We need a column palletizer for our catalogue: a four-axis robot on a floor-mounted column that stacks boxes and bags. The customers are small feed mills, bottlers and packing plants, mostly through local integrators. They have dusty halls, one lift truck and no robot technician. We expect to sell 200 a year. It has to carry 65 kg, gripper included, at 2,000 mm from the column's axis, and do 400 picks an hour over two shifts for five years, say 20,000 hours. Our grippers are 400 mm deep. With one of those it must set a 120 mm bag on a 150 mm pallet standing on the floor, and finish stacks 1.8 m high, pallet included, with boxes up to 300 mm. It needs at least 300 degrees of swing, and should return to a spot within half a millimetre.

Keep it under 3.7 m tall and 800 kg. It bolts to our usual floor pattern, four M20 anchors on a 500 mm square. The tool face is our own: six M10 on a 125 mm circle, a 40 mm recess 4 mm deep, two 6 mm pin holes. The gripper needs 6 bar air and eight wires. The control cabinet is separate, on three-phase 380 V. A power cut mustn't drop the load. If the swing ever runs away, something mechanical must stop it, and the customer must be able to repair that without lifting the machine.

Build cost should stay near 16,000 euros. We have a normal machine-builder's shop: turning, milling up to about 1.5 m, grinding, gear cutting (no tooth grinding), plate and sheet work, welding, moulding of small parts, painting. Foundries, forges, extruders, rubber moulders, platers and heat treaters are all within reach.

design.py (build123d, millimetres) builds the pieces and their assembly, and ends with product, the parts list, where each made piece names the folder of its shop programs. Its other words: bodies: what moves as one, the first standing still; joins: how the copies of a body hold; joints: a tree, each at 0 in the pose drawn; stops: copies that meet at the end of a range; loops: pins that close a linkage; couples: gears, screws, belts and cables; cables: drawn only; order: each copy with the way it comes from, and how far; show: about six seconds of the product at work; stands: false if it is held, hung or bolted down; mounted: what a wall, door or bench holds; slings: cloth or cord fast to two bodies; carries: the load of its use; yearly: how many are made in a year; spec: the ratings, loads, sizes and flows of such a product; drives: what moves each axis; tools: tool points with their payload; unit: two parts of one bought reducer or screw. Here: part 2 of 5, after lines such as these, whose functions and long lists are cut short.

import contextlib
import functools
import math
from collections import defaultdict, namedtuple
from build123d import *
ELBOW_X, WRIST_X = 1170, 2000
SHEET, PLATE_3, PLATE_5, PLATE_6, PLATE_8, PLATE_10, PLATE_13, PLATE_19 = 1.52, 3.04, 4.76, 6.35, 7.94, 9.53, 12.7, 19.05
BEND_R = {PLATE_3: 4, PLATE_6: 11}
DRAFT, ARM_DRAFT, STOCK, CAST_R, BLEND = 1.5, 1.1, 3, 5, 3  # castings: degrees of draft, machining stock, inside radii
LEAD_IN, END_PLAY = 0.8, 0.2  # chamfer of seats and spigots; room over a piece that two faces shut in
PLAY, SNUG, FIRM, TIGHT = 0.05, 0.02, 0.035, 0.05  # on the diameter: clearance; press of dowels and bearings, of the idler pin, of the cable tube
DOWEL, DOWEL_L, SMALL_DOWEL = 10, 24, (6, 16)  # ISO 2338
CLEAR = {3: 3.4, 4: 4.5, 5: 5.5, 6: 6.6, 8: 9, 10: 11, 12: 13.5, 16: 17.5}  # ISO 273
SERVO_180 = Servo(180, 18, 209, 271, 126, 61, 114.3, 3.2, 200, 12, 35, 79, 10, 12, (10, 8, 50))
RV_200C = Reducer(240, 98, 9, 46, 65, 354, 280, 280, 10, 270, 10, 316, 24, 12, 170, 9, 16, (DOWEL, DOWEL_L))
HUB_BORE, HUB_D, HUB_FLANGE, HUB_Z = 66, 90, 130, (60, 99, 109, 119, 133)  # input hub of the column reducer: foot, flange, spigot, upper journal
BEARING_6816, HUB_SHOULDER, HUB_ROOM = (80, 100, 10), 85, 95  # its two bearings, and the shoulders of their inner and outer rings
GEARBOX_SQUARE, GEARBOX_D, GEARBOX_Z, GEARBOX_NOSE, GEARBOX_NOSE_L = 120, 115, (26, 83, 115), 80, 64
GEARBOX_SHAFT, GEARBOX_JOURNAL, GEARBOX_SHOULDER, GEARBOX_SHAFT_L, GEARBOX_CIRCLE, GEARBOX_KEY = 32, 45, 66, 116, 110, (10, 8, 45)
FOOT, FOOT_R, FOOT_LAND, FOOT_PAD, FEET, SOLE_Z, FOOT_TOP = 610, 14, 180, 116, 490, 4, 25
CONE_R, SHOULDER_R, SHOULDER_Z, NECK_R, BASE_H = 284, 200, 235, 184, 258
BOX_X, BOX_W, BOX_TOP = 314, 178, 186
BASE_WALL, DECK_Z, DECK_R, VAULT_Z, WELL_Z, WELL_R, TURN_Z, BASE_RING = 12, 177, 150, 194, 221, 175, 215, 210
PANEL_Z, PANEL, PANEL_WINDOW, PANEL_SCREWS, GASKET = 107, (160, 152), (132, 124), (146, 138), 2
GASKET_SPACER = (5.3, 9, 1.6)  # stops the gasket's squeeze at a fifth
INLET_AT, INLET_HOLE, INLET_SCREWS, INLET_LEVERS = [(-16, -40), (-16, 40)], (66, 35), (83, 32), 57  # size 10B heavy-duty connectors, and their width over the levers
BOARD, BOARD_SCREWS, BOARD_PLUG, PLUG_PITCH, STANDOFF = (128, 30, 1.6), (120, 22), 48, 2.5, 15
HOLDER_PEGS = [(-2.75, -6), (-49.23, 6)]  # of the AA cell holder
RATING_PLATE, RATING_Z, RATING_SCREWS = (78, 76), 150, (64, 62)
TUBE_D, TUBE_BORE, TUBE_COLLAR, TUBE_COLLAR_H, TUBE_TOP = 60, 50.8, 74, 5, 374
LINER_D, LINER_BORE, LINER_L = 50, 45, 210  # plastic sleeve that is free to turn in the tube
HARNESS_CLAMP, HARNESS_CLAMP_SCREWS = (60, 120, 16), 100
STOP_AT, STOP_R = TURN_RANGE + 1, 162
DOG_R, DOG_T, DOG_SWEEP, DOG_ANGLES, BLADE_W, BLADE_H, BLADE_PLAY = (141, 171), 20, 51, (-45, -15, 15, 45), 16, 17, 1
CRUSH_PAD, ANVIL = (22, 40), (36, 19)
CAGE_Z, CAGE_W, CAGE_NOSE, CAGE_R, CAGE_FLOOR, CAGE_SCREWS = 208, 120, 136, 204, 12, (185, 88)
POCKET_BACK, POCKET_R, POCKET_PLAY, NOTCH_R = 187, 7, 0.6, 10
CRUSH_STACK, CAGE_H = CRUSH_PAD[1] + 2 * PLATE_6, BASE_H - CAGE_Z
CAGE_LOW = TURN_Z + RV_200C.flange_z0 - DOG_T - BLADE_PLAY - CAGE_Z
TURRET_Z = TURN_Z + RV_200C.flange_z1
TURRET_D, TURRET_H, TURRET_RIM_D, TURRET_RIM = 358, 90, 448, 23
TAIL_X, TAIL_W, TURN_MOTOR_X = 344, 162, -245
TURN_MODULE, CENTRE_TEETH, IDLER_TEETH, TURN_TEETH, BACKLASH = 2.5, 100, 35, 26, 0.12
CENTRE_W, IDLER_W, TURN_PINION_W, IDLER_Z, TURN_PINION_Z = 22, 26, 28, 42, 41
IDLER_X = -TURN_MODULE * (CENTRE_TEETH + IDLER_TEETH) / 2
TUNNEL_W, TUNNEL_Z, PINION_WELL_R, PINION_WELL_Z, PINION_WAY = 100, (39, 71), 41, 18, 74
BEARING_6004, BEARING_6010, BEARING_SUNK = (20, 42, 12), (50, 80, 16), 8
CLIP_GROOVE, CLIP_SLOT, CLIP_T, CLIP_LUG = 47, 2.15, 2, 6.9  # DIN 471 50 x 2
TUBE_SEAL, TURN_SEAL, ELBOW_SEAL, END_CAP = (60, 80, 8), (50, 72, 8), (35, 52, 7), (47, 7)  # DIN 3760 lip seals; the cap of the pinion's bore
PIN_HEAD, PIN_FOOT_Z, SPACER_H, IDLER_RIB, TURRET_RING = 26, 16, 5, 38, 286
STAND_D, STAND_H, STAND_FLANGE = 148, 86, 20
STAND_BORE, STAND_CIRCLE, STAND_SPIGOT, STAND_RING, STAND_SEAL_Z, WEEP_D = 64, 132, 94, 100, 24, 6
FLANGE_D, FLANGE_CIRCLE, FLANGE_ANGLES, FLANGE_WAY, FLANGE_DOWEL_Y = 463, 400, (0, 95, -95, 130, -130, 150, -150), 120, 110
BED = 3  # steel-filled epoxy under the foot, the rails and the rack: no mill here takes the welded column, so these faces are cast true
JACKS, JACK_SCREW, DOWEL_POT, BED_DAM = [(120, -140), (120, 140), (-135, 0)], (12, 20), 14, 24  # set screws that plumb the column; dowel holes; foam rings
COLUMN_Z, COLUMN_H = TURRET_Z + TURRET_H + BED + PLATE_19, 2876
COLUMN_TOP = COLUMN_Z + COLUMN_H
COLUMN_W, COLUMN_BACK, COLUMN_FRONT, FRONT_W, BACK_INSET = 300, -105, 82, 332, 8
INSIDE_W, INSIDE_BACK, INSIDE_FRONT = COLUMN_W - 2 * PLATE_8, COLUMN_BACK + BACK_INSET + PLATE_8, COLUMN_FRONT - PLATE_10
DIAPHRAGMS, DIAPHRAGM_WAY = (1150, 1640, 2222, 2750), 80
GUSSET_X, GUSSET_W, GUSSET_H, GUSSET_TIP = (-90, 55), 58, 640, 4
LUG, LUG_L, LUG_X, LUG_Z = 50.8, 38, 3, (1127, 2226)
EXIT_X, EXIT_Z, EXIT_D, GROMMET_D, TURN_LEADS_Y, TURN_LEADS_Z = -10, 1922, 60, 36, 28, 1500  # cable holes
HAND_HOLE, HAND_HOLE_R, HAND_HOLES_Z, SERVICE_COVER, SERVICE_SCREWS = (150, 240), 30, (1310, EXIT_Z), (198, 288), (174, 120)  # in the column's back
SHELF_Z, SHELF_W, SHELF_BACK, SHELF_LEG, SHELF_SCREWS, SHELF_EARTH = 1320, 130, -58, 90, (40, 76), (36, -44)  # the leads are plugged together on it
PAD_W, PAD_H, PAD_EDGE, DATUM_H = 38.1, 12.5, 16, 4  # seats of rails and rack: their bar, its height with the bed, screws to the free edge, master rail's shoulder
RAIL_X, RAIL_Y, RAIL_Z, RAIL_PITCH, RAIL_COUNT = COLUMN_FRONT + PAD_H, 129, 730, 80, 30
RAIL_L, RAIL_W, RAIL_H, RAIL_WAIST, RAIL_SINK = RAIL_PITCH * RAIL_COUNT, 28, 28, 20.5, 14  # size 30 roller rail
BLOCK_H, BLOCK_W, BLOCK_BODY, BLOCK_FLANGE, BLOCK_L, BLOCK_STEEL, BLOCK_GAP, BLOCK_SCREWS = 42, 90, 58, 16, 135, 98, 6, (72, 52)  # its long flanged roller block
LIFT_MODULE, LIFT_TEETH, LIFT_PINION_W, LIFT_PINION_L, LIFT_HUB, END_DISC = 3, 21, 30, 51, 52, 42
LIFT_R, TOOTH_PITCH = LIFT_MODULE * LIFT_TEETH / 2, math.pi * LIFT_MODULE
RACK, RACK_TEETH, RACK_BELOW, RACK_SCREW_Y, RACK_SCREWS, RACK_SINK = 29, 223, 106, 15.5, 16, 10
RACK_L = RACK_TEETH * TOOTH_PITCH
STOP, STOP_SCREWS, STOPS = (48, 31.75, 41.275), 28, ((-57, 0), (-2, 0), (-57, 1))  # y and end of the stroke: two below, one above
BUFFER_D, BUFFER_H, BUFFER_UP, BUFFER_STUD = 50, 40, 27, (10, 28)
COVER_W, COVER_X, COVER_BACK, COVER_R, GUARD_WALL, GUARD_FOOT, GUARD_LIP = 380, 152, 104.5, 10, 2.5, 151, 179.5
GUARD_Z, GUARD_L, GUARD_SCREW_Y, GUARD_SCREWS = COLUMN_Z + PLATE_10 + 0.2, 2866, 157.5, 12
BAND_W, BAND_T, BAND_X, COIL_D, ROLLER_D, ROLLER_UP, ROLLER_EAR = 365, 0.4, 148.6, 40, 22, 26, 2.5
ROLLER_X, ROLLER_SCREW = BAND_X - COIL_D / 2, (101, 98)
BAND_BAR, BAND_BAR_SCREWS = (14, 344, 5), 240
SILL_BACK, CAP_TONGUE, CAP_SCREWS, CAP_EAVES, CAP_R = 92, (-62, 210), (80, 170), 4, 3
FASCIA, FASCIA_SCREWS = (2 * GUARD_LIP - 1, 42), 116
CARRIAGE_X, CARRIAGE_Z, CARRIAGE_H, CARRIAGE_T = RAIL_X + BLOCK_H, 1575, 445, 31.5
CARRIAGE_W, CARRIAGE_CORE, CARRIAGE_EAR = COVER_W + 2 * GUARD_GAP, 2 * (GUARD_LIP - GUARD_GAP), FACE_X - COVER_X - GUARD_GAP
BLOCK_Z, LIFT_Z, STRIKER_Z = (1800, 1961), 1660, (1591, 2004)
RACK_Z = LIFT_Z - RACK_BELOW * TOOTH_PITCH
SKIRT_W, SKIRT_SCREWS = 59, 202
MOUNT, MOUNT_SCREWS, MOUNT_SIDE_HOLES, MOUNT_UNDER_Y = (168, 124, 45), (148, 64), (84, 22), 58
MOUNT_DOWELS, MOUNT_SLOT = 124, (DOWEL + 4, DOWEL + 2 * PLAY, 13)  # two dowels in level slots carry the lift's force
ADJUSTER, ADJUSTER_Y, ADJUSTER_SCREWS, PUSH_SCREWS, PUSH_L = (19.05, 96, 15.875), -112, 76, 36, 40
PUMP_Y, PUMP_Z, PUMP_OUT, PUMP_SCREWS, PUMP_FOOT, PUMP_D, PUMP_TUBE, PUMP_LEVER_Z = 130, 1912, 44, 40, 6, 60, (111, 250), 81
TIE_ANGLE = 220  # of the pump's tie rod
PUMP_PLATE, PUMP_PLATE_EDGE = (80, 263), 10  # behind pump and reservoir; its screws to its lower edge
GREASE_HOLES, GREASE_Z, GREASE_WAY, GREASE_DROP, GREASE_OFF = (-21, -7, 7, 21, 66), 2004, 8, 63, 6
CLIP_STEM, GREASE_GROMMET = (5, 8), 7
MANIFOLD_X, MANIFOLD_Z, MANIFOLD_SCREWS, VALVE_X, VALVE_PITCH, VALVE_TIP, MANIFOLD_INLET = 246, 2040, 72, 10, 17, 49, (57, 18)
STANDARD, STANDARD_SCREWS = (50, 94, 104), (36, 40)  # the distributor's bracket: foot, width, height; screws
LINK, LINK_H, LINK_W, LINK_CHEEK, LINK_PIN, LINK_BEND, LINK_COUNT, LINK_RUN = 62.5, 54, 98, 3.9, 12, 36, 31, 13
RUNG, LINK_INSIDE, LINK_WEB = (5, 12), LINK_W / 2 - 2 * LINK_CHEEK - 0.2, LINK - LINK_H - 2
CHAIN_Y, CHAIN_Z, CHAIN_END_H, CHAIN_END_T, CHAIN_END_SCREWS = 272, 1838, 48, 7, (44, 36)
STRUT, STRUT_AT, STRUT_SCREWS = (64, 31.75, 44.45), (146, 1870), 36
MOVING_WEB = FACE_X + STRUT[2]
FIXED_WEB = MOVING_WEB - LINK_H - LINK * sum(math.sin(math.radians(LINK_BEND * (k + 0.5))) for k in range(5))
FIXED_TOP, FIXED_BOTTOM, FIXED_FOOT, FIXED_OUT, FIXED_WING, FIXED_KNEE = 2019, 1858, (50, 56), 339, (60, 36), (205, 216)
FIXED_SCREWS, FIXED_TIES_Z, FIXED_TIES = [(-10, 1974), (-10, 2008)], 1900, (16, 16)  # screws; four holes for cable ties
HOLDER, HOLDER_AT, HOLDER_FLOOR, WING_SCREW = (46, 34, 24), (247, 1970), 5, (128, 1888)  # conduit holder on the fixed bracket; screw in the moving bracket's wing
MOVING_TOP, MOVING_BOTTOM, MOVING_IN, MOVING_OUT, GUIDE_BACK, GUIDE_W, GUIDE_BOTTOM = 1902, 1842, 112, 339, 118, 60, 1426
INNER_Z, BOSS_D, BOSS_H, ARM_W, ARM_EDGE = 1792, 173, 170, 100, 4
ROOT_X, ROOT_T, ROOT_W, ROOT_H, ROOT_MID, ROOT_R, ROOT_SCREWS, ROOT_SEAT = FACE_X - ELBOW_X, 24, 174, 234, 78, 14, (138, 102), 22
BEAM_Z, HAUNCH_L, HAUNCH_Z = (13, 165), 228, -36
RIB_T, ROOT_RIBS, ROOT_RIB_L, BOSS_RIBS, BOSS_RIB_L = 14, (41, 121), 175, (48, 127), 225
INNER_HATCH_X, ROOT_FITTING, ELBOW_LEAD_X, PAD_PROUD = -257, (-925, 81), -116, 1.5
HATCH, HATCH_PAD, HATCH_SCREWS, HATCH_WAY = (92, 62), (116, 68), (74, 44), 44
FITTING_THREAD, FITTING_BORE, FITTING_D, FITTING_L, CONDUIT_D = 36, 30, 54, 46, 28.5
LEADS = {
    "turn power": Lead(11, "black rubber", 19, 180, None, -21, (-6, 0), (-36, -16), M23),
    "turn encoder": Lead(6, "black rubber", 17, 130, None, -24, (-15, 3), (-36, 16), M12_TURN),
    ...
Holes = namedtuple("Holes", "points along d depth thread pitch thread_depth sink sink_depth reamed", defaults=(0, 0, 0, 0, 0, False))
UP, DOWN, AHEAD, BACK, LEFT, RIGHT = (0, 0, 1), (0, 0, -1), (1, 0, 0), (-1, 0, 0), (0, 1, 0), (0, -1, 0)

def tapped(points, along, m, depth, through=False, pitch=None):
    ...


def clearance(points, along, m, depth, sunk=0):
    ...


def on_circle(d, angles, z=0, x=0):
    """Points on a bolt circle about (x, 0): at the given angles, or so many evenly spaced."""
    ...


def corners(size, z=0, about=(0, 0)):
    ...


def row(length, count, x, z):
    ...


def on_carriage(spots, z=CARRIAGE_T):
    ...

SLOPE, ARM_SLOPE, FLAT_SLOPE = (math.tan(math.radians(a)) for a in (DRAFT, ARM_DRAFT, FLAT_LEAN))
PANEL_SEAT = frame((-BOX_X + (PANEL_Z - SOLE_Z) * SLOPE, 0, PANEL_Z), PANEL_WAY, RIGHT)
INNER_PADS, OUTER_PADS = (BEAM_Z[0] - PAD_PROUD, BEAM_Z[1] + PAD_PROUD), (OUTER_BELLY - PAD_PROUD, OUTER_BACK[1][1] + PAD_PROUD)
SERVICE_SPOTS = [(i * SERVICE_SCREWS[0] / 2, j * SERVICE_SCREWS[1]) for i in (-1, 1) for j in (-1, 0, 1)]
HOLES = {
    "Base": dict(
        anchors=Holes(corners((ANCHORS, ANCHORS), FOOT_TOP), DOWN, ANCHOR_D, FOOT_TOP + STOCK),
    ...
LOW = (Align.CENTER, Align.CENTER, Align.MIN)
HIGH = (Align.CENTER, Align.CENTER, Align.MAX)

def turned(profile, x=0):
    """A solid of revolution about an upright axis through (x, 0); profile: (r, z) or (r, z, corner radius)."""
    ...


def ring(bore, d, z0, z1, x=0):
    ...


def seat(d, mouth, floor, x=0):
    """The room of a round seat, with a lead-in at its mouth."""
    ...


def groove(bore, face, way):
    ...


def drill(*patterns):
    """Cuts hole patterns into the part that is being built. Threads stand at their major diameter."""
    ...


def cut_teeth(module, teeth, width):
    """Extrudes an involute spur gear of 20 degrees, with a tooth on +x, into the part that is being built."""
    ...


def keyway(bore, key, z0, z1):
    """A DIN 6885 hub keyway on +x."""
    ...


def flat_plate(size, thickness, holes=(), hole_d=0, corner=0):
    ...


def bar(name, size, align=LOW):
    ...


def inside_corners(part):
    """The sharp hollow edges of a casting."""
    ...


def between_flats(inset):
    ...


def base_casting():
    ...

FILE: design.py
@functools.cache
def base_core():
    lean = (CONE_R - SHOULDER_R) / (SHOULDER_Z - FOOT_TOP)
    foot_r = CONE_R - BASE_WALL * math.hypot(1, lean)
    with BuildPart() as core:
        add(turned([(0, SOLE_Z), (foot_r, SOLE_Z), (foot_r, FOOT_TOP), (foot_r - lean * (VAULT_Z - FOOT_TOP), VAULT_Z, 10), (WELL_R, VAULT_Z, 10),
                    (DECK_R, DECK_Z, 12), (TUBE_D / 2 - STOCK, DECK_Z), (TUBE_D / 2 - STOCK, WELL_Z), (0, WELL_Z)]))
        add(between_flats(BASE_WALL), mode=Mode.INTERSECT)
        with BuildPart() as box:
            with Locations((-BOX_X + 20, 0, SOLE_Z)):
                Box(BOX_X - WELL_R, BOX_W - 2 * BASE_WALL, BOX_TOP - BASE_WALL - SOLE_Z, align=(Align.MIN, Align.CENTER, Align.MIN))
            fillet(box.edges().filter_by_position(Axis.Z, SOLE_Z + 1, BOX_TOP), 8)
        with BuildSketch(Plane(PANEL_SEAT)):
            RectangleRounded(*PANEL_WINDOW, CAST_R)
        extrude(amount=-30)
    return core.part


def cage_notch():  # its flanks take the stop's blow
    with BuildSketch() as notch:
        with Locations((NOTCH_R - CAGE_NOSE, 0)):
            RectangleRounded(CAGE_R, CAGE_W + END_PLAY, NOTCH_R, align=(Align.MAX, Align.CENTER))
    return notch.face()


def make_base():
    with BuildPart() as base:
        add(base_casting())
        add(base_core(), mode=Mode.SUBTRACT)
        Box(2 * FOOT, 2 * FOOT, BASE_H, align=LOW, mode=Mode.INTERSECT)
        add(seat(RV_200C.carrier, WELL_Z, TURN_Z), mode=Mode.SUBTRACT)
        add([ring(0, TUBE_COLLAR + 1, COLLAR_SEAT, TURN_Z), ring(0, TUBE_D, DECK_Z - 1, TURN_Z), groove(BASE_RING, TURN_Z, -1)], mode=Mode.SUBTRACT)
        extrude(Pos(0, 0, CAGE_Z) * cage_notch(), CAGE_H, dir=UP, mode=Mode.SUBTRACT)
        drill(*HOLES["Base"].values())
    return base.part


def ring_sector(inner, outer, half_angle, apex=0):
    """What a wedge that opens along +x from the apex cuts out of a ring."""
    spread = (outer + 1 - apex) * math.tan(math.radians(half_angle))
    with BuildSketch() as sector:
        Circle(outer)
        Circle(inner, mode=Mode.SUBTRACT)
        Polygon((apex, 0), (outer + 1, -spread), (outer + 1, spread), align=None, mode=Mode.INTERSECT)
    return sector.face()


def blade_outline():  # each flank meets its anvil flat
    return ring_sector(STOP_R - BLADE_W / 2, STOP_R + BLADE_W / 2, 180 - STOP_AT, CRUSH_STACK / 2 / math.sin(math.radians(STOP_AT)))


def make_stop_dog():  # origin on the turn axis, under the reducer's flange
    with BuildPart() as dog:
        extrude(ring_sector(*DOG_R, DOG_SWEEP), DOG_T, dir=DOWN)
        extrude(blade_outline(), DOG_T + BLADE_H, dir=DOWN)
        drill(*HOLES["Stop dog"].values())
    return dog.part


def blade_way():
    half = BLADE_W / 2 + BLADE_PLAY
    return ring_sector(STOP_R - half, STOP_R + half, 30).rotate(Axis.Z, 180)


def pad_pocket():  # open toward the reducer, and twice as wide as the pad, which swells into it
    with BuildSketch() as pocket:
        with Locations((-POCKET_BACK, 0)):
            RectangleRounded(POCKET_BACK - CAGE_NOSE + POCKET_R, CRUSH_STACK + POCKET_PLAY, POCKET_R, align=(Align.MIN, Align.CENTER))
    return pocket.face()


def make_stop_cage():  # origin on the turn axis
    with BuildPart() as cage:
        with BuildSketch():
            Circle(CAGE_R)
            Circle(DOG_R[0], mode=Mode.SUBTRACT)
            with Locations((-CAGE_NOSE, 0)):
                Rectangle(CAGE_R, CAGE_W, align=(Align.MAX, Align.CENTER), mode=Mode.INTERSECT)
        extrude(amount=CAGE_H)
        add(ring(0, 2 * WELL_R, CAGE_LOW, CAGE_H), mode=Mode.SUBTRACT)
        for room in (blade_way(), pad_pocket()):
            extrude(Pos(0, 0, CAGE_FLOOR) * room, CAGE_H, dir=UP, mode=Mode.SUBTRACT)
        drill(*HOLES["Stop cage"].values())
    return cage.part


def make_crush_pad():
    return flat_plate(CRUSH_PAD, PLATE_19)


def make_stop_anvil():
    return flat_plate(ANVIL, PLATE_6, corner=1)


def make_rating_plate():
    return flat_plate(RATING_PLATE, SHEET, corners(RATING_SCREWS), CLEAR[4], 4)


def make_panel_gasket():
    with BuildPart() as gasket:
        add(flat_plate(PANEL, GASKET, corners(PANEL_SCREWS), GASKET_SPACER[1], 5))
        add(flat_plate(PANEL_WINDOW, GASKET, corner=CAST_R), mode=Mode.SUBTRACT)
    return gasket.part


def make_connector_panel():
    with BuildPart() as panel:
        add(flat_plate(PANEL, PLATE_5, corners(PANEL_SCREWS), CLEAR[5], 5))
        with BuildSketch():
            with Locations(INLET_AT):
                RectangleRounded(*INLET_HOLE, 2)
        extrude(amount=PLATE_5, mode=Mode.SUBTRACT)
        drill(*HOLES["Connector panel"].values())
    return panel.part


def make_battery_board():
    with BuildPart() as board:
        add(flat_plate(BOARD[:2], BOARD[2], corners(BOARD_SCREWS), 3.2))
        with Locations(HOLDER_PEGS):
            Hole(1.32)
    return board.part


TUBE_L, TUBE_COLLAR_Z = TUBE_TOP - DECK_Z, TURN_Z - DECK_Z - END_PLAY
COLLAR_SEAT = TURN_Z - TUBE_COLLAR_H - END_PLAY
TUBE_OUTSIDE = [(TUBE_D / 2 - LEAD_IN, 0), ((TUBE_D + TIGHT) / 2, 2), ((TUBE_D + TIGHT) / 2, TUBE_COLLAR_Z - TUBE_COLLAR_H), (TUBE_COLLAR / 2, TUBE_COLLAR_Z - TUBE_COLLAR_H),
                (TUBE_COLLAR / 2, TUBE_COLLAR_Z), (TUBE_D / 2, TUBE_COLLAR_Z), (TUBE_D / 2, TUBE_L - 3), (TUBE_D / 2 - 1, TUBE_L)]
TUBE_INSIDE = [(TUBE_BORE / 2 + 1.5, 0), (TUBE_BORE / 2, 1.5), (TUBE_BORE / 2, TUBE_L - 1.5), (TUBE_BORE / 2 + 1.5, TUBE_L)]


def make_cable_tube():
    return turned(TUBE_OUTSIDE + TUBE_INSIDE[::-1])


LINER_INSIDE = [(LINER_BORE / 2 + 1.5, 0), (LINER_BORE / 2, 6), (LINER_BORE / 2, LINER_L - 6), (LINER_BORE / 2 + 1.5, LINER_L)]


def make_tube_liner():
    return turned([(LINER_D / 2, 0), (LINER_D / 2, LINER_L), *LINER_INSIDE[::-1]])


HARNESS_CLAMP_HOLES = clearance(on_circle(HARNESS_CLAMP_SCREWS, (90, 270), HARNESS_CLAMP[2]), DOWN, 6, HARNESS_CLAMP[2])


def make_harness_clamp():  # a split frame with a slit insert that grips each lead
    with BuildPart() as clamp:
        add(flat_plate(HARNESS_CLAMP[:2], HARNESS_CLAMP[2], HARNESS_CLAMP_HOLES.points, CLEAR[6], 12))
        for lead in LEADS.values():
            with Locations(lead.tight):
                Hole(lead.d / 2)
    return clamp.part


# ---------------------------------------------------------------- turret and column drive
@functools.cache
def turret_casting():
    top, rim = TURRET_H + STOCK, TURRET_H - TURRET_RIM
    with BuildPart() as turret:
        add(turned([(0, -STOCK), (TURRET_D / 2 - 1, -STOCK), (TURRET_D / 2 + 1, rim), (TURRET_RIM_D / 2 - 1, rim), (TURRET_RIM_D / 2, top), (0, top)]))
        with BuildSketch(Plane((0, 0, top), AHEAD, DOWN)):
            with Locations((-TAIL_X / 2, 0)):
                RectangleRounded(TAIL_X, TAIL_W, 6)
        extrude(amount=top + STOCK, taper=DRAFT)
        fillet(inside_corners(turret.part), CAST_R)
    return turret.part


HUB_BEARING_Z = TURN_Z + HUB_Z[4] - TURRET_Z
HUB_BEARING_TOP, HUB_BOSS_R = HUB_BEARING_Z + BEARING_6816[2] + END_PLAY, BEARING_6816[1] / 2 + 10


@functools.cache
def turret_core():
    top, room_r = TURRET_H + STOCK, RV_200C.pilot / 2 - STOCK
    with BuildPart() as core:
        with BuildSketch(Plane.XY.offset(TUNNEL_Z[0])):
            with Locations((IDLER_X + 4, 0)):
                RectangleRounded(120, TUNNEL_W, 10)
        extrude(amount=TUNNEL_Z[1] - TUNNEL_Z[0])
        fillet(core.edges().filter_by(Plane.XY), 3)
        add(turned([(0, -STOCK), (room_r, -STOCK), (room_r, TUNNEL_Z[1] + 1, 4), (HUB_BOSS_R + 8, TUNNEL_Z[1] + 1, 4), (HUB_BOSS_R, HUB_BEARING_Z + 1),
                    (TUBE_D / 2, HUB_BEARING_Z + 1), (TUBE_D / 2, top), (0, top)]))
        add(turned([(0, PINION_WELL_Z), (PINION_WELL_R, PINION_WELL_Z, CAST_R), (PINION_WELL_R, TUNNEL_Z[1] + 1, 4), (PINION_WAY / 2 - STOCK, TUNNEL_Z[1] + 1),
                    (PINION_WAY / 2 - STOCK, top), (0, top)], TURN_MOTOR_X))
    return core.part


def make_turret():
    with BuildPart() as turret:
        add(turret_casting())
        add(turret_core(), mode=Mode.SUBTRACT)
        Box(3 * TAIL_X, 3 * TAIL_X, TURRET_H, align=LOW, mode=Mode.INTERSECT)
        add([seat(RV_200C.pilot, 0, RV_200C.pilot_h + 2), groove(TURRET_RING, 0, 1)], mode=Mode.SUBTRACT)
        add([seat(TUBE_SEAL[1], TURRET_H, TURRET_H - TUBE_SEAL[2]), ring(0, TUBE_D + 2 * STOCK, TUNNEL_Z[1], TURRET_H)], mode=Mode.SUBTRACT)
        add([seat(BEARING_6816[1], HUB_BEARING_Z + 1, HUB_BEARING_TOP), ring(0, HUB_ROOM, HUB_BEARING_TOP, HUB_BEARING_TOP + LEAD_IN)], mode=Mode.SUBTRACT)
        add([seat(STAND_SPIGOT, TURRET_H, TURRET_H - BEARING_SUNK - END_PLAY, TURN_MOTOR_X), ring(0, PINION_WAY, TUNNEL_Z[1], TURRET_H, TURN_MOTOR_X)], mode=Mode.SUBTRACT)
        add(seat(PIN_HEAD, TURRET_H, IDLER_Z - SPACER_H, IDLER_X), mode=Mode.SUBTRACT)
        drill(*HOLES["Turret"].values())
    return turret.part


def eased_bore(d, length):
    return [(d / 2 + LEAD_IN, 0), (d / 2, LEAD_IN), (d / 2, length - LEAD_IN), (d / 2 + LEAD_IN, length)]


def hollow(profile):
    return turned([(0, profile[0][1]), *profile, (0, profile[-1][1])])


def make_centre_gear():
    with BuildPart() as gear:
        cut_teeth(TURN_MODULE, CENTRE_TEETH, CENTRE_W)
        add(hollow(eased_bore(HUB_D, CENTRE_W)), mode=Mode.SUBTRACT)
        drill(*HOLES["Centre gear"].values())
    return gear.part


IDLER_SEAT = (BEARING_6004[1] - SNUG) / 2
IDLER_INSIDE = [*eased_bore(2 * IDLER_SEAT, IDLER_W)[:2], (IDLER_SEAT, BEARING_6004[2]), (IDLER_RIB / 2, BEARING_6004[2]),
                (IDLER_RIB / 2, IDLER_W - BEARING_6004[2]), (IDLER_SEAT, IDLER_W - BEARING_6004[2]), *eased_bore(2 * IDLER_SEAT, IDLER_W)[2:]]


def make_idler_gear():
    with BuildPart() as gear:
        cut_teeth(TURN_MODULE, IDLER_TEETH, IDLER_W)
        add(hollow(IDLER_INSIDE), mode=Mode.SUBTRACT)
    return gear.part


PIN_L, PIN_NECK = TURRET_H - PIN_FOOT_Z - 2 * END_PLAY, IDLER_Z + IDLER_W - PIN_FOOT_Z
PIN_R, PIN_HEAD_R = BEARING_6004[0] / 2 - 0.01, (PIN_HEAD + FIRM) / 2
PULLER_HOLE = tapped([(0, 0, PIN_L)], DOWN, 12, 18)
PIN_OUTSIDE = [(PIN_R - LEAD_IN, 0), (PIN_R, 2), (PIN_R, PIN_NECK), (PIN_HEAD / 2 - 0.5, PIN_NECK), (PIN_HEAD_R, PIN_NECK + 1.5), (PIN_HEAD_R, PIN_L)]


def make_idler_pin():
    with BuildPart() as pin:
        add(hollow(PIN_OUTSIDE))
        drill(PULLER_HOLE)
    return pin.part


TURN_PINION_L = TURRET_H + STAND_H - SERVO_180.shoulder - END_PLAY - TURN_PINION_Z
JOURNAL_Z, JOURNAL_R = TURRET_H - BEARING_SUNK - TURN_PINION_Z, BEARING_6010[0] / 2 + 0.005
CLIP_Z, JOURNAL_TOP = JOURNAL_Z + BEARING_6010[2], TURRET_H + STAND_SEAL_Z + 2 - TURN_PINION_Z
TURN_PINION_OUTSIDE = [(JOURNAL_R + 3, TURN_PINION_W), (JOURNAL_R + 3, JOURNAL_Z), (JOURNAL_R, JOURNAL_Z), (JOURNAL_R, JOURNAL_TOP - 2), (JOURNAL_R - 0.5, JOURNAL_TOP),
                       (JOURNAL_R - 0.5, TURN_PINION_L - 4), (JOURNAL_R - 2, TURN_PINION_L)]  # the tip's taper opens the seal's lip
TURN_PINION_INSIDE = [*eased_bore(END_CAP[0], 0)[:2], (END_CAP[0] / 2, END_CAP[1]), (SERVO_180.shaft / 2, END_CAP[1]), *eased_bore(SERVO_180.shaft, TURN_PINION_L)[2:]]


def make_turn_pinion():
    with BuildPart() as pinion:
        cut_teeth(TURN_MODULE, TURN_TEETH, TURN_PINION_W)
        add(hollow(TURN_PINION_OUTSIDE))
        add([hollow(TURN_PINION_INSIDE), ring(CLIP_GROOVE, 2 * JOURNAL_R + 1, CLIP_Z, CLIP_Z + CLIP_SLOT)], mode=Mode.SUBTRACT)
        keyway(SERVO_180.shaft, SERVO_180.key, 0, TURN_PINION_L)
    return pinion.part


STAND_SHOULDER = BEARING_6010[2] - BEARING_SUNK


def make_motor_stand():
    with BuildPart() as stand:
        Cylinder(STAND_D / 2, STAND_H, align=LOW)
        with BuildSketch(Plane.XY.offset(STAND_H - STAND_FLANGE)):
            RectangleRounded(SERVO_180.frame, SERVO_180.frame, 4)
        extrude(amount=STAND_FLANGE)
        Cylinder((STAND_SPIGOT - PLAY) / 2, BEARING_SUNK, align=HIGH)
        chamfer(stand.edges().sort_by(Axis.Z)[0], LEAD_IN)
        add([seat(BEARING_6010[1] - SNUG, -BEARING_SUNK, STAND_SHOULDER), seat(TURN_SEAL[1], STAND_SHOULDER, STAND_SEAL_Z), groove(STAND_RING, 0, 1)], mode=Mode.SUBTRACT)
        add([ring(0, STAND_BORE, 0, STAND_H), seat(SERVO_180.pilot, STAND_H, STAND_H - 4)], mode=Mode.SUBTRACT)
        drill(*HOLES["Motor stand"].values())
    return stand.part


# ---------------------------------------------------------------- column weldment
def make_column_flange():
    with BuildPart() as flange:
        with BuildSketch():
            Circle(FLANGE_D / 2)
            Circle(FLANGE_WAY / 2, mode=Mode.SUBTRACT)
            with Locations((TURN_MOTOR_X, 0)):
                Circle(STAND_D / 2 + 3, mode=Mode.SUBTRACT)
        extrude(amount=PLATE_19)
        drill(*HOLES["Column flange"].values())
    return flange.part


def make_foot_bed():  # foam rings keep it out of the deck's holes; it rises round the two dowels
    dammed = [*HOLES["Turret"]["column"].points, *HOLES["Turret"]["reducer"].points, *JACKS]
    with BuildPart() as bed:
        with BuildSketch():
            Circle(TURRET_RIM_D / 2 - 1)
            Circle(FLANGE_WAY / 2, mode=Mode.SUBTRACT)
            with Locations((TURN_MOTOR_X, 0)):
                Circle(STAND_D / 2 + 3, mode=Mode.SUBTRACT)
            with Locations((IDLER_X, 0)):
                Circle(PIN_HEAD / 2 + 2, mode=Mode.SUBTRACT)
            with Locations([p[:2] for p in dammed]):
                Circle(BED_DAM / 2, mode=Mode.SUBTRACT)
        extrude(amount=BED)
        with Locations(HOLES["Column flange"]["dowels"].points):
            Cylinder(DOWEL_POT / 2, DOWEL_L / 2, align=LOW)
            Hole(DOWEL / 2)
    return bed.part


UPRIGHT = (Align.CENTER, Align.MIN, Align.MIN)


def make_column_front():
    pads = [(side * RAIL_Y, RAIL_Z, HOLES["Rail pad"]["rail"]) for side in (-1, 1)]
    pads += [(LIFT_R + RACK_SCREW_Y, RACK_Z, holes) for holes in HOLES["Rack pad"].values()]
    with BuildPart() as wall:
        add(bar("Column front", (FRONT_W, COLUMN_H, PLATE_10), UPRIGHT))
        with Locations([(y, z - COLUMN_Z + p[1], PLATE_10) for y, z, holes in pads for p in holes.points]):
            Hole(CLEAR[10] / 2, PLATE_10)  # the taps and screws of the pads run out here
    return wall.part


def make_column_back():
    with BuildPart() as wall:
        Box(INSIDE_W, COLUMN_H, PLATE_8, align=UPRIGHT)
        with BuildSketch():
            with Locations([(0, z - COLUMN_Z) for z in HAND_HOLES_Z]):
                RectangleRounded(*HAND_HOLE, HAND_HOLE_R)
            with Locations([(i * TURN_LEADS_Y, TURN_LEADS_Z - COLUMN_Z) for i in (-1, 1)]):
                Circle(GROMMET_D / 2)
        extrude(amount=PLATE_8, mode=Mode.SUBTRACT)
        drill(*HOLES["Column back"].values())
    return wall.part


def make_service_cover():
    return flat_plate(SERVICE_COVER, PLATE_3, SERVICE_SPOTS, CLEAR[6], 12)


SHELF_HOLES = clearance([(INSIDE_FRONT - PLATE_6, i * SHELF_SCREWS[0] / 2, SHELF_SCREWS[1]) for i in (-1, 1)], AHEAD, 6, PLATE_6)


def make_plug_shelf():
    t = PLATE_6
    with BuildPart() as shelf:
        add(folded(t, [(SHELF_BACK, t / 2), (INSIDE_FRONT - t / 2, t / 2), (INSIDE_FRONT - t / 2, SHELF_LEG)], Plane.XZ, -SHELF_W / 2, SHELF_W))
        drill(SHELF_HOLES, *HOLES["Plug shelf"].values())
    return shelf.part


def make_column_side():
    with BuildPart() as wall:
        with Locations((COLUMN_BACK, 0)):
            Box(INSIDE_FRONT - COLUMN_BACK, COLUMN_H, PLATE_8, align=Align.MIN)
    return wall.part


def make_column_chain_side():
    with BuildPart() as wall:
        add(make_column_side())
        with Locations((EXIT_X, EXIT_Z - COLUMN_Z, PLATE_8)):
            Hole(EXIT_D / 2)
        drill(*HOLES["Column chain side"].values())
    return wall.part


def bulkhead(way, holes):
    with BuildPart() as plate:
        with BuildSketch() as outline:
            with Locations(((INSIDE_FRONT + INSIDE_BACK) / 2, 0)):
                Rectangle(INSIDE_FRONT - INSIDE_BACK, INSIDE_W)
            chamfer(outline.vertices(), 10)  # clear of the corner seams
            if way:
                Circle(way / 2, mode=Mode.SUBTRACT)
        extrude(amount=PLATE_8)
        drill(*holes)
    return plate.part


def make_diaphragm():
    return bulkhead(DIAPHRAGM_WAY, HOLES["Diaphragm"].values())


def make_column_top_plate():
    return bulkhead(0, HOLES["Column top plate"].values())


def make_gusset():
    with BuildPart() as gusset:
        with BuildSketch():
            Polygon((0, 0), (GUSSET_W, 0), (GUSSET_TIP, GUSSET_H), (0, GUSSET_H), align=None)
        extrude(amount=PLATE_13)
    return gusset.part


def make_lifting_lug():
    return bar("Lifting lug", (LUG, LUG, LUG_L))


def seat_pad(name, length):
    """A flat bar with its screws on x = 0."""
    with BuildPart() as pad:
        with Locations((-PAD_EDGE, 0)):
            Box(PAD_W, length, PLATE_10, align=Align.MIN)
        drill(*HOLES[name].values())
    return pad.part


@functools.cache
def make_rail_pad():
    return seat_pad("Rail pad", RAIL_L)


def make_rack_pad():
    return seat_pad("Rack pad", RACK_L)


def seat_bed(pad, length, datum=0):
    """The seat that is cast on a pad, with a datum shoulder so far beside the screws."""
    with BuildPart() as bed:
        with Locations((-PAD_EDGE, 0, PLATE_10)):
            Box(PAD_W, length, PAD_H - PLATE_10, align=Align.MIN)
        if datum:
            with Locations((datum, 0, PAD_H)):
                Box(PAD_W - PAD_EDGE - datum, length, DATUM_H, align=Align.MIN)
        with Locations([p for holes in HOLES[pad].values() for p in holes.points]):
            Hole(DOWEL / 2)
    return bed.part


def make_master_rail_bed():
    return seat_bed("Rail pad", RAIL_L, RAIL_W / 2)


def make_second_rail_bed():
    return seat_bed("Rail pad", RAIL_L)


def make_rack_bed():
    return seat_bed("Rack pad", RACK_L)


@functools.cache
def make_stop_block():
    return bar("Stop block", STOP)

# ---------------------------------------------------------------- front cover
@functools.cache
def make_side_guard():
    out, leg, w = COVER_W / 2, FRONT_W / 2, GUARD_WALL
    with BuildPart() as guard:
        with BuildSketch() as section:
            Polygon((COLUMN_FRONT, GUARD_FOOT), (COLUMN_FRONT + w, GUARD_FOOT), (COLUMN_FRONT + w, leg - w), (COVER_BACK + w, leg - w), (COVER_BACK + w, out - w), (COVER_X - w, out - w),
                    (COVER_X - w, GUARD_LIP), (COVER_X, GUARD_LIP), (COVER_X, out), (COVER_BACK, out), (COVER_BACK, leg), (COLUMN_FRONT, leg), align=None)
            fillet(section.vertices().sort_by_distance((COVER_X - w, out - w, 0))[0], COVER_R - w)
            fillet(section.vertices().sort_by_distance((COVER_X, out, 0))[0], COVER_R)
        extrude(amount=GUARD_L, dir=UP)
        drill(*HOLES["Side guard"].values())
    return guard.part


def end_plate(name, back, tongue=None):
    with BuildPart() as plate:
        with BuildSketch() as outline:
            with Locations((back, 0)):
                Rectangle(COVER_X - back, COVER_W + 2 * CAP_EAVES, align=(Align.MIN, Align.CENTER))
            fillet(outline.vertices().group_by(Axis.X)[-1], CAP_R)
            chamfer(outline.vertices().group_by(Axis.X)[0], COVER_BACK - back - 3)
            if tongue:
                with Locations((tongue[0], 0)):
                    RectangleRounded(COVER_BACK - tongue[0], tongue[1], 10, align=(Align.MIN, Align.CENTER))
        extrude(amount=PLATE_10)
        drill(*HOLES[name].values())
    return plate.part


def make_sill():
    return end_plate("Sill", SILL_BACK)


def make_top_cap():
    return end_plate("Top cap", COLUMN_FRONT, CAP_TONGUE)


def make_fascia():
    return flat_plate(FASCIA, SHEET, [(k * FASCIA_SCREWS, PLATE_10 / 2 - FASCIA[1] / 2) for k in (-1, 0, 1)], CLEAR[5], 1)


ROLLER_HOLES = clearance([(ROLLER_SCREW[0] - ROLLER_X, i * ROLLER_SCREW[1], 3) for i in (-1, 1)], DOWN, 6, 3)


def make_band_roller():  # spring roller in its frame
    with BuildPart() as roller:
        Box(28, BAND_W + 2 + 2 * ROLLER_EAR, ROLLER_UP + 14, align=LOW)
        with Locations((0, 0, 3)):
            Box(28, BAND_W + 2, ROLLER_UP + 14, align=LOW, mode=Mode.SUBTRACT)
        Box(ROLLER_X - SILL_BACK, 2 * ROLLER_SCREW[1] + 24, 3, align=(Align.MAX, Align.CENTER, Align.MIN))
        with Locations((0, 0, ROLLER_UP)):
            Cylinder(ROLLER_D / 2, BAND_W + 2, rotation=(90, 0, 0))
        drill(ROLLER_HOLES)
    return roller.part


def band(length):
    """A cover band: the coil on its roller, and the length that is drawn out."""
    with BuildPart() as cloth:
        with BuildSketch(Plane.XZ):
            Circle(COIL_D / 2 - BAND_T / 2)
            with Locations((COIL_D / 2, 0)):
                Rectangle(BAND_T, length, align=(Align.MAX, Align.MIN))
            Circle(ROLLER_D / 2, mode=Mode.SUBTRACT)
        extrude(amount=BAND_W / 2, both=True)
    return cloth.part


def make_lower_band():
    return band(CARRIAGE_Z - 0.5 - (COLUMN_Z + PLATE_10 + ROLLER_UP))


def make_upper_band():
    return band(COLUMN_TOP - ROLLER_UP - (CARRIAGE_Z + CARRIAGE_H + 0.5))


BAND_BAR_HOLES = clearance([(0, i * BAND_BAR_SCREWS / 2, BAND_BAR[2]) for i in (-1, 1)], DOWN, 6, BAND_BAR[2])


def make_band_bar():
    return flat_plate(BAND_BAR[:2], BAND_BAR[2], BAND_BAR_HOLES.points, BAND_BAR_HOLES.d)


# ---------------------------------------------------------------- guides, rack, carriage
def rail_section(play):
    w, n, h = RAIL_W / 2 + play, RAIL_WAIST / 2 + play, RAIL_H
    half = [(w, -play), (w, 0.45 * h + play), (n, 0.58 * h + play), (n, 0.68 * h - play), (w, 0.8 * h - play), (w, h - 1), (w - 1, h + play)]
    with BuildSketch(Plane.XZ) as section:
        Polygon(*half, *[(-x, z) for x, z in half[::-1]], align=None)
    return section.sketch


RAIL_HOLES = clearance(row(RAIL_L, RAIL_COUNT, 0, RAIL_H), DOWN, 8, RAIL_H, RAIL_SINK)
BLOCK_HOLES = tapped(corners(BLOCK_SCREWS, BLOCK_H), DOWN, 10, BLOCK_FLANGE, True)
RACK_HOLES = clearance(row(RACK_L, RACK_SCREWS, RACK_SCREW_Y, RACK), DOWN, 8, RACK, RACK_SINK)


@functools.cache
def make_guide_rail():
    with BuildPart() as rail:
        extrude(rail_section(0), RAIL_L, dir=LEFT)
        drill(RAIL_HOLES)
    return rail.part


@functools.cache
def make_guide_block():
    with BuildPart() as block:
        with Locations((0, 0, BLOCK_H)):
            Box(BLOCK_BODY, BLOCK_STEEL, BLOCK_H - BLOCK_GAP, align=HIGH)
            Box(BLOCK_W, BLOCK_STEEL, BLOCK_FLANGE, align=HIGH)
        with Locations((0, 0, BLOCK_GAP)):  # end caps with wipers
            Box(BLOCK_BODY - 2, BLOCK_L, BLOCK_H - BLOCK_GAP - 2, align=LOW)
        extrude(rail_section(PLAY), BLOCK_L, both=True, mode=Mode.SUBTRACT)
        drill(BLOCK_HOLES)
    return block.part


@functools.cache
def make_rack():  # pitch line on x = 0
    flank, half = math.tan(math.radians(20)), (TOOTH_PITCH - BACKLASH) / 4
    root, tip = 1.25 * LIFT_MODULE, -LIFT_MODULE
    teeth = [(x, (k + 0.5) * TOOTH_PITCH + side * (half + x * flank)) for k in range(RACK_TEETH) for x, side in ((root, -1), (tip, -1), (tip, 1), (root, 1))]
    with BuildPart() as rack:
        with BuildSketch():
            Polygon((root, 0), (RACK + tip, 0), (RACK + tip, RACK_L), (root, RACK_L), *teeth[::-1], align=None)
        extrude(amount=RACK, dir=UP)
        drill(RACK_HOLES, Holes(row(RACK_L, 1, RACK_SCREW_Y, RACK), DOWN, DOWEL + 0.03, RACK))
    return rack.part


def make_buffer():
    r, stud = BUFFER_STUD[0] / 2, BUFFER_STUD[1]
    return turned([(0, -stud), (r, -stud), (r, 0), (BUFFER_D / 2, 0), (BUFFER_D / 2 - 2, BUFFER_H, 8), (0, BUFFER_H)])


def make_carriage_plate():
    with BuildPart() as plate:
        Box(CARRIAGE_CORE, CARRIAGE_H, CARRIAGE_T, align=UPRIGHT)
        with Locations((0, 0, CARRIAGE_T - CARRIAGE_EAR)):  # ears that reach over the side guards
            Box(CARRIAGE_W, CARRIAGE_H, CARRIAGE_EAR, align=UPRIGHT)
        with Locations(on_carriage([(0, LIFT_Z)])):
            Hole(GEARBOX_NOSE / 2 + 3)
        drill(*HOLES["Carriage plate"].values())
    return plate.part


def make_skirt():
    return flat_plate((SKIRT_W, CARRIAGE_H), PLATE_3, [((SKIRT_W - CARRIAGE_EAR) / 2, k * SKIRT_SCREWS) for k in (-1, 0, 1)], CLEAR[5], 2)


def make_gearbox_mount():
    with BuildPart() as mount:
        add(flat_plate(MOUNT[:2], MOUNT[2], corner=4))
        add(seat(GEARBOX_NOSE, MOUNT[2], 0), mode=Mode.SUBTRACT)
        with BuildSketch():
            with GridLocations(MOUNT_DOWELS, 1, 2, 1):
                SlotOverall(*MOUNT_SLOT[:2])
        extrude(amount=MOUNT_SLOT[2], mode=Mode.SUBTRACT)
        drill(*HOLES["Gearbox mount"].values())
    return mount.part


def make_mesh_adjuster():
    return bar("Mesh adjuster", ADJUSTER)


LIFT_PINION_OUTSIDE = [(LIFT_HUB / 2, LIFT_PINION_W), (LIFT_HUB / 2, LIFT_PINION_L - LEAD_IN), (LIFT_HUB / 2 - LEAD_IN, LIFT_PINION_L)]


def make_lift_pinion():
    with BuildPart() as pinion:
        cut_teeth(LIFT_MODULE, LIFT_TEETH, LIFT_PINION_W)
        add(hollow(LIFT_PINION_OUTSIDE))
        add(hollow(eased_bore(GEARBOX_SHAFT, LIFT_PINION_L)), mode=Mode.SUBTRACT)
        keyway(GEARBOX_SHAFT, GEARBOX_KEY, 0, LIFT_PINION_L)
    return pinion.part


def make_end_disc():
    return ring(CLEAR[10], END_DISC, 0, PLATE_5)


def folded(t, line, plane, start, length):
    """A strip of sheet whose middle follows the line, with true bend radii, drawn out square to the plane."""
    with BuildPart() as strip:
        with BuildSketch(plane.offset(start)):
            with BuildLine():
                FilletPolyline(*line, radius=BEND_R[t] + t / 2)
            trace(line_width=t)
        extrude(amount=length, dir=plane.z_dir)
    return strip.part


MANIFOLD_UP, BRACKET_PAD_X, BRACKET_PAD = MANIFOLD_Z - INNER_Z - INNER_PADS[1], MANIFOLD_X - ELBOW_X + STANDARD[0] / 2, 72


def make_distributor_bracket():
    foot, width, height = STANDARD
    with BuildPart() as bracket:
        add(folded(PLATE_3, [(foot, PLATE_3 / 2), (-PLATE_3 / 2, PLATE_3 / 2), (-PLATE_3 / 2, height)], Plane.XZ, -width / 2, width))
        with BuildSketch(Plane.YZ):  # for the grease lines
            with Locations((0, MANIFOLD_UP - GREASE_DROP)):
                with GridLocations(VALVE_PITCH, 1, 4, 1):
                    Circle(GREASE_GROMMET / 2)
        extrude(amount=-PLATE_3, mode=Mode.SUBTRACT)
        drill(clearance([(STANDARD_SCREWS[0], i * STANDARD_SCREWS[1] / 2, PLATE_3) for i in (-1, 1)], DOWN, 6, PLATE_3),
              clearance([(0, i * MANIFOLD_SCREWS / 2, MANIFOLD_UP) for i in (-1, 1)], BACK, 5, PLATE_3))
    return bracket.part


MANIFOLD_HOLES = tapped([(0, i * MANIFOLD_SCREWS / 2, 0) for i in (-1, 1)], AHEAD, 5, 9)


def make_grease_distributor():
    with BuildPart() as manifold:
        with Locations((0, 0, -36)):
            Box(14, 98, 66, align=(Align.MIN, Align.CENTER, Align.MIN))
        with Locations((VALVE_X, 0, 37)):
            Box(20, 124, 14)
        with Locations((VALVE_X, 0, -36)):
            with GridLocations(1, VALVE_PITCH, 1, 6):  # metering valves
                Cylinder(8, 66, align=LOW)
                Cylinder(5, VALVE_TIP - 36, align=HIGH)
        with BuildSketch(Plane.XY.offset(-44)):  # tube nuts
            with Locations((VALVE_X, 0)):
                with GridLocations(1, VALVE_PITCH, 1, 6):
                    RegularPolygon(6, 6, major_radius=False)
        extrude(amount=6)
        with Locations([(VALVE_X, i * MANIFOLD_INLET[0], MANIFOLD_INLET[1]) for i in (-1, 1)]):  # inlet and end plug
            Cylinder(4.5, 12, align=LOW)
        drill(MANIFOLD_HOLES)
    return manifold.part


def make_pump_plate():
    return flat_plate(PUMP_PLATE, PLATE_3, [(i * PUMP_SCREWS / 2, PUMP_PLATE_EDGE - PUMP_PLATE[1] / 2) for i in (-1, 1)], CLEAR[6], 2)


def make_grease_pump():
    with BuildPart() as pump:
        with Locations((0, 0, -10)):
            Box(PUMP_FOOT, 56, 112, align=(Align.MIN, Align.CENTER, Align.MIN))
        with BuildSketch(Plane.XY.offset(24)):  # die-cast body
            with Locations((PUMP_OUT - 6, 0)):
                RectangleRounded(68, 62, 10)
        extrude(amount=66)
        add(ring(0, PUMP_D + 6, 90, PUMP_TUBE[0], PUMP_OUT))
        with Locations((2 * PUMP_OUT - 6, 0, PUMP_LEVER_Z)):  # socket of the lever
            Box(32, 22, 26, align=HIGH)
        with Locations((PUMP_OUT, 0, 46), (PUMP_OUT, 0, 74)):  # filler, vent and outlet
            Cylinder(8, 76, rotation=(90, 0, 0))
        drill(clearance([(PUMP_FOOT, i * PUMP_SCREWS / 2, 0) for i in (-1, 1)], BACK, 6, PUMP_FOOT))
    return pump.part


def make_pump_reservoir():
    return ring(PUMP_D - 4, PUMP_D, *PUMP_TUBE, PUMP_OUT)


def make_pump_cap():
    z, r = PUMP_TUBE[1], PUMP_D / 2 + 3
    with BuildPart() as cap:
        add(turned([(0, z), (r, z), (r, z + 14, 4), (12, z + 16), (10, z + 22), (0, z + 22)], PUMP_OUT))
        with BuildSketch(Plane.XY.offset(z + 1)):  # clip for the lever, and ear of the tie rod
            with Locations((2 * PUMP_OUT - 8, 0)):
                SlotOverall(46, 26)
            with Locations((PUMP_OUT, 0)):
                with PolarLocations(r, 1, TIE_ANGLE):
                    SlotOverall(20, 12)
            with Locations((2 * PUMP_OUT + 2, 0)):
                Circle(9, mode=Mode.SUBTRACT)
                Rectangle(20, 16, align=(Align.MIN, Align.CENTER), mode=Mode.SUBTRACT)
        extrude(amount=10)
        with Locations(on_circle(2 * r + 7, [TIE_ANGLE], 90, PUMP_OUT)):
            Cylinder(3, z - 76, align=LOW)
    return cap.part


def make_pump_lever():
    return turned([(0, PUMP_LEVER_Z), (6, PUMP_LEVER_Z), (6, 246), (9, 248), (9, 262), (4, 264), (4, 282), (12, 304, 10), (13, 328, 3), (0, 328)], 2 * PUMP_OUT + 2)


# ---------------------------------------------------------------- drag chain
def make_chain_strut():
    return bar("Chain strut", STRUT)


def chain_end_holes(x, along):
    return clearance([(x, CHAIN_Y + i * CHAIN_END_SCREWS[0] / 2, CHAIN_END_SCREWS[1]) for i in (-1, 1)], along, 6, PLATE_6)


TIE_HOLES = clearance([(0, y, z) for y, z, _ in corners(FIXED_TIES, about=(HOLDER_AT[0], FIXED_TIES_Z - CHAIN_Z))], BACK, 5, PLATE_6)


def make_fixed_chain_bracket():  # origin: the web's front face, on the column's middle plane, at the height of the chain's first pin
    wall, t = COLUMN_W / 2, PLATE_6
    top, bottom, knee = FIXED_TOP - CHAIN_Z, FIXED_BOTTOM - CHAIN_Z, FIXED_TOP - FIXED_FOOT[1] - CHAIN_Z
    with BuildPart() as bracket:
        add(folded(t, [(FIXED_FOOT[0], wall + t / 2), (-t / 2, wall + t / 2), (-t / 2, FIXED_OUT - t / 2), (FIXED_WING[0], FIXED_OUT - t / 2)], Plane.XY, bottom, top - bottom))
        with BuildSketch(Plane.YZ):
            Polygon((wall, bottom), (FIXED_KNEE[1], bottom), (FIXED_KNEE[0], knee), (wall, knee), align=None)
        extrude(amount=FIXED_FOOT[0], both=True, mode=Mode.SUBTRACT)
        with BuildSketch(Plane.XZ.offset(-FIXED_OUT)):
            Polygon((FIXED_WING[1], bottom), (FIXED_WING[0], bottom), (FIXED_WING[0], (top + bottom) / 2), align=None)
        extrude(amount=t, mode=Mode.SUBTRACT)
        drill(clearance([(x - FIXED_WEB, wall, z - CHAIN_Z) for x, z in FIXED_SCREWS], LEFT, 6, t), chain_end_holes(0, BACK), TIE_HOLES, *HOLES["Fixed chain bracket"].values())
    return bracket.part


def make_conduit_holder():
    with BuildPart() as holder:
        add(flat_plate(HOLDER[:2], HOLDER[2], corner=3))
        with Locations((0, 0, HOLDER[2] - 1)):
            Cylinder(CONDUIT_D / 2, HOLDER[1], rotation=(90, 0, 0), mode=Mode.SUBTRACT)
        drill(Holes([(0, 0, HOLDER[2])], DOWN, CLEAR[5], HOLDER[2], sink=11, sink_depth=HOLDER[2] - HOLDER_FLOOR))
    return holder.part


def make_moving_chain_bracket():  # origin: the web's back face, likewise
    t, back = PLATE_6, GUIDE_BACK - MOVING_WEB
    with BuildPart() as bracket:
        add(folded(t, [(t / 2, MOVING_IN), (t / 2, MOVING_OUT - t / 2), (back, MOVING_OUT - t / 2)], Plane.XY, MOVING_BOTTOM - CHAIN_Z, MOVING_TOP - MOVING_BOTTOM))
        with Locations((back, MOVING_OUT - t, GUIDE_BOTTOM - CHAIN_Z)):  # keeps the chain from swinging out as the column turns
            Box(GUIDE_W, t, MOVING_BOTTOM - GUIDE_BOTTOM, align=Align.MIN)
        drill(clearance([(0, STRUT_AT[0] + i * STRUT_SCREWS / 2, STRUT_AT[1] - CHAIN_Z) for i in (-1, 1)], AHEAD, 8, t), chain_end_holes(0, AHEAD),
              *HOLES["Moving chain bracket"].values())
    return bracket.part


def cheeks(pin_z, joint_z, outer):
    """Half a chain link: a pair of cheeks from a pin to the link's middle; outer cheeks have eyes, inner ones pins."""
    with BuildPart() as half:
        with BuildSketch(Plane.XZ.offset(LINK_W / 2 - LINK_CHEEK if outer else LINK_INSIDE)):
            with Locations((0, (pin_z + joint_z) / 2)):
                Rectangle(LINK_H, abs(joint_z - pin_z))
            with Locations((0, pin_z)):
                Circle(LINK_H / 2)
                if outer:
                    Circle(LINK_PIN / 2, mode=Mode.SUBTRACT)
        extrude(amount=LINK_CHEEK)
        with BuildSketch(Plane.XZ.offset(LINK_INSIDE)):
            with Locations((0, joint_z)):
                Rectangle(LINK_H, LINK_WEB)
            if not outer:
                with Locations((0, pin_z)):
                    Circle(LINK_PIN / 2 - 0.1)
        extrude(amount=LINK_W / 2 - LINK_INSIDE)
        mirror(about=Plane.XZ)
    return half.part


@functools.cache
def make_chain_link():
    with BuildPart() as link:
        with Locations([(i * (LINK_H - RUNG[0]) / 2, 0, -k * LINK / 4) for i in (-1, 1) for k in (1, 3)]):
            Box(RUNG[0], LINK_W - 4 * LINK_CHEEK - 1, RUNG[1])
        with Locations([(i * (LINK_H - RUNG[0]) / 2, j * (LINK_W / 2 - 2 * LINK_CHEEK - 2), -LINK / 2) for i in (-1, 1) for j in (-1, 1)]):
            Box(RUNG[0], 3, LINK / 2)
            Box(RUNG[0], 6, LINK_WEB)
        add([cheeks(0, -LINK / 2, True), cheeks(-LINK, -LINK / 2, False)])
    return link.part


def make_cable_clamp():  # strain relief in the first and last link
    with BuildPart() as clamp:
        Box(24, 2 * LINK_INSIDE, LINK_WEB)
        for lead in LEADS.values():
            if lead.lane:
                with Locations((0, lead.lane)):
                    Hole(lead.d / 2)
    return clamp.part


CHAIN_END_HOLES = clearance([(-LINK_H / 2, i * CHAIN_END_SCREWS[0] / 2, CHAIN_END_SCREWS[1]) for i in (-1, 1)], AHEAD, 6, CHAIN_END_T)


def chain_end(outer):
    with BuildPart() as end:
        with Locations((-LINK_H / 2, 0, CHAIN_END_H)):
            Box(CHAIN_END_T, LINK_W, CHAIN_END_H - LINK_H / 2 - 1, align=(Align.MIN, Align.CENTER, Align.MAX))
        add(cheeks(0, LINK / 2, outer))
        drill(CHAIN_END_HOLES)
    return end.part


def make_fixed_chain_end():
    return chain_end(False)


def make_moving_chain_end():
    return chain_end(True)


def chain_headings(lift):
    """Each link's angle from hanging straight down: the bend moves on by one link for two pitches of lift."""
    return [min(max(LINK_BEND * (k - LINK_RUN + 0.5 + lift / (2 * LINK)), 0), 180) for k in range(LINK_COUNT)]


CHAIN_PINS = [Vector(FIXED_WEB + LINK_H / 2, CHAIN_Y, CHAIN_Z)]
for heading in chain_headings(0):
    CHAIN_PINS.append(CHAIN_PINS[-1] + Vector(0, 0, -LINK).rotate(Axis.Y, -heading))


# ---------------------------------------------------------------- arms: parted on their middle plane, drawn along y
def drawn_both_ways(outline, width, edge=0, corner=0, draft=ARM_DRAFT):
    with BuildPart() as solid:
        with BuildSketch(Plane.XZ) as side:
            Polygon(*outline, align=None)
            if corner:
                fillet(side.vertices(), corner)
        extrude(amount=width / 2, taper=draft)
        if edge:
            fillet(solid.edges().group_by(Axis.Y)[0], edge)
        mirror(about=Plane.XZ)
    return solid.part


def raised_pad(x, length, width, z0, z1):
    """A round-ended pad or boss between two heights, its ends drafted from the parting."""
    rise = width / 2 * ARM_SLOPE
    with BuildPart() as pad:
        with BuildSketch(Plane.XY.offset(z0 - rise - 1)):
            with Locations((x, 0)):
                RectangleRounded(length, width, width / 2 - 1) if length > width else Circle(width / 2)
        extrude(amount=z1 - z0 + 2 * rise + 2)
        add(drawn_both_ways([(x - length, z0 - rise), (x + length, z0 - rise), (x + length, z1 + rise), (x - length, z1 + rise)], width + 2), mode=Mode.INTERSECT)
    return pad.part


def ribs(start, end_x, heights, thickness):
    """Round-crested ribs on both walls, from start (x, y) until they sink into the wall at end_x."""
    run = Vector(end_x, ARM_W / 2 - 0.5) - Vector(*start)
    out = Vector(-run.Y, run.X).normalized() * math.copysign(1, run.X)
    deep = start[1] - ARM_W / 2 + 4
    with BuildPart() as set_of_ribs:
        for z in heights:
            with BuildSketch(Plane((*start, z), out, run)) as section:
                Polygon((0, -thickness / 2), (0, thickness / 2), (-deep, thickness / 2 + 2), (-deep, -thickness / 2 - 2), align=None)
                fillet(section.vertices().group_by(Axis.X)[-1], ARM_EDGE)
            extrude(amount=run.length)
        mirror(about=Plane.XZ)
    return set_of_ribs.part


def boss_ribs(x, d, reach, heights, thickness):
    """Ribs that leave a boss at a tangent, just under its skin."""
    r = d / 2 - 1
    angle = math.atan2(ARM_W / 2, abs(reach)) + math.acos(r / math.hypot(reach, ARM_W / 2))
    return ribs((x + math.copysign(r * math.cos(angle), reach), r * math.sin(angle)), x + reach, heights, thickness)


def windows(places, radius, sill, width):
    with BuildPart() as cut:
        with BuildSketch(Plane.XZ) as shape:
            with Locations([(x, sill) for x in places]):
                Circle(radius)
                Rectangle(2 * radius, radius, align=(Align.CENTER, Align.MAX), mode=Mode.SUBTRACT)
            fillet(shape.vertices(), 3)
        extrude(amount=width / 2, both=True)
    return cut.part


@functools.cache
def inner_arm_casting():
    low, high = BEAM_Z
    root, front = ROOT_X - STOCK - ROOT_W / 2 * ARM_SLOPE, ROOT_X + ROOT_T + 1
    with BuildPart() as arm:
        add(drawn_both_ways([(root, ROOT_MID - ROOT_H / 2 - 1), (front, ROOT_MID - ROOT_H / 2 - 1), (front, ROOT_MID + ROOT_H / 2 + 1), (root, ROOT_MID + ROOT_H / 2 + 1)], ROOT_W))
        fillet(arm.edges().filter_by(Axis.X).filter_by(lambda e: abs(e.center().Y) > 1), ROOT_R)
        add(drawn_both_ways([(ROOT_X + 8, HAUNCH_Z), (ROOT_X + HAUNCH_L, low), (0, low), (0, high), (ROOT_X + 8, high)], ARM_W, ARM_EDGE))
        add(raised_pad(0, BOSS_D, BOSS_D, -STOCK, BOSS_H + STOCK))
        fillet(inside_corners(arm.part), ARM_EDGE)
        add(ribs((ROOT_X + 14, ROOT_W / 2 - 1), ROOT_X + ROOT_RIB_L, ROOT_RIBS, RIB_T))
        add(boss_ribs(0, BOSS_D, -BOSS_RIB_L, BOSS_RIBS, RIB_T))
        add(raised_pad(INNER_HATCH_X, *HATCH_PAD, INNER_PADS[0] - STOCK, low + 4))
        fillet(inside_corners(arm.part), ARM_EDGE)
        add(raised_pad(BRACKET_PAD_X, BRACKET_PAD, BRACKET_PAD, high - 4, INNER_PADS[1] + STOCK))
    return arm.part
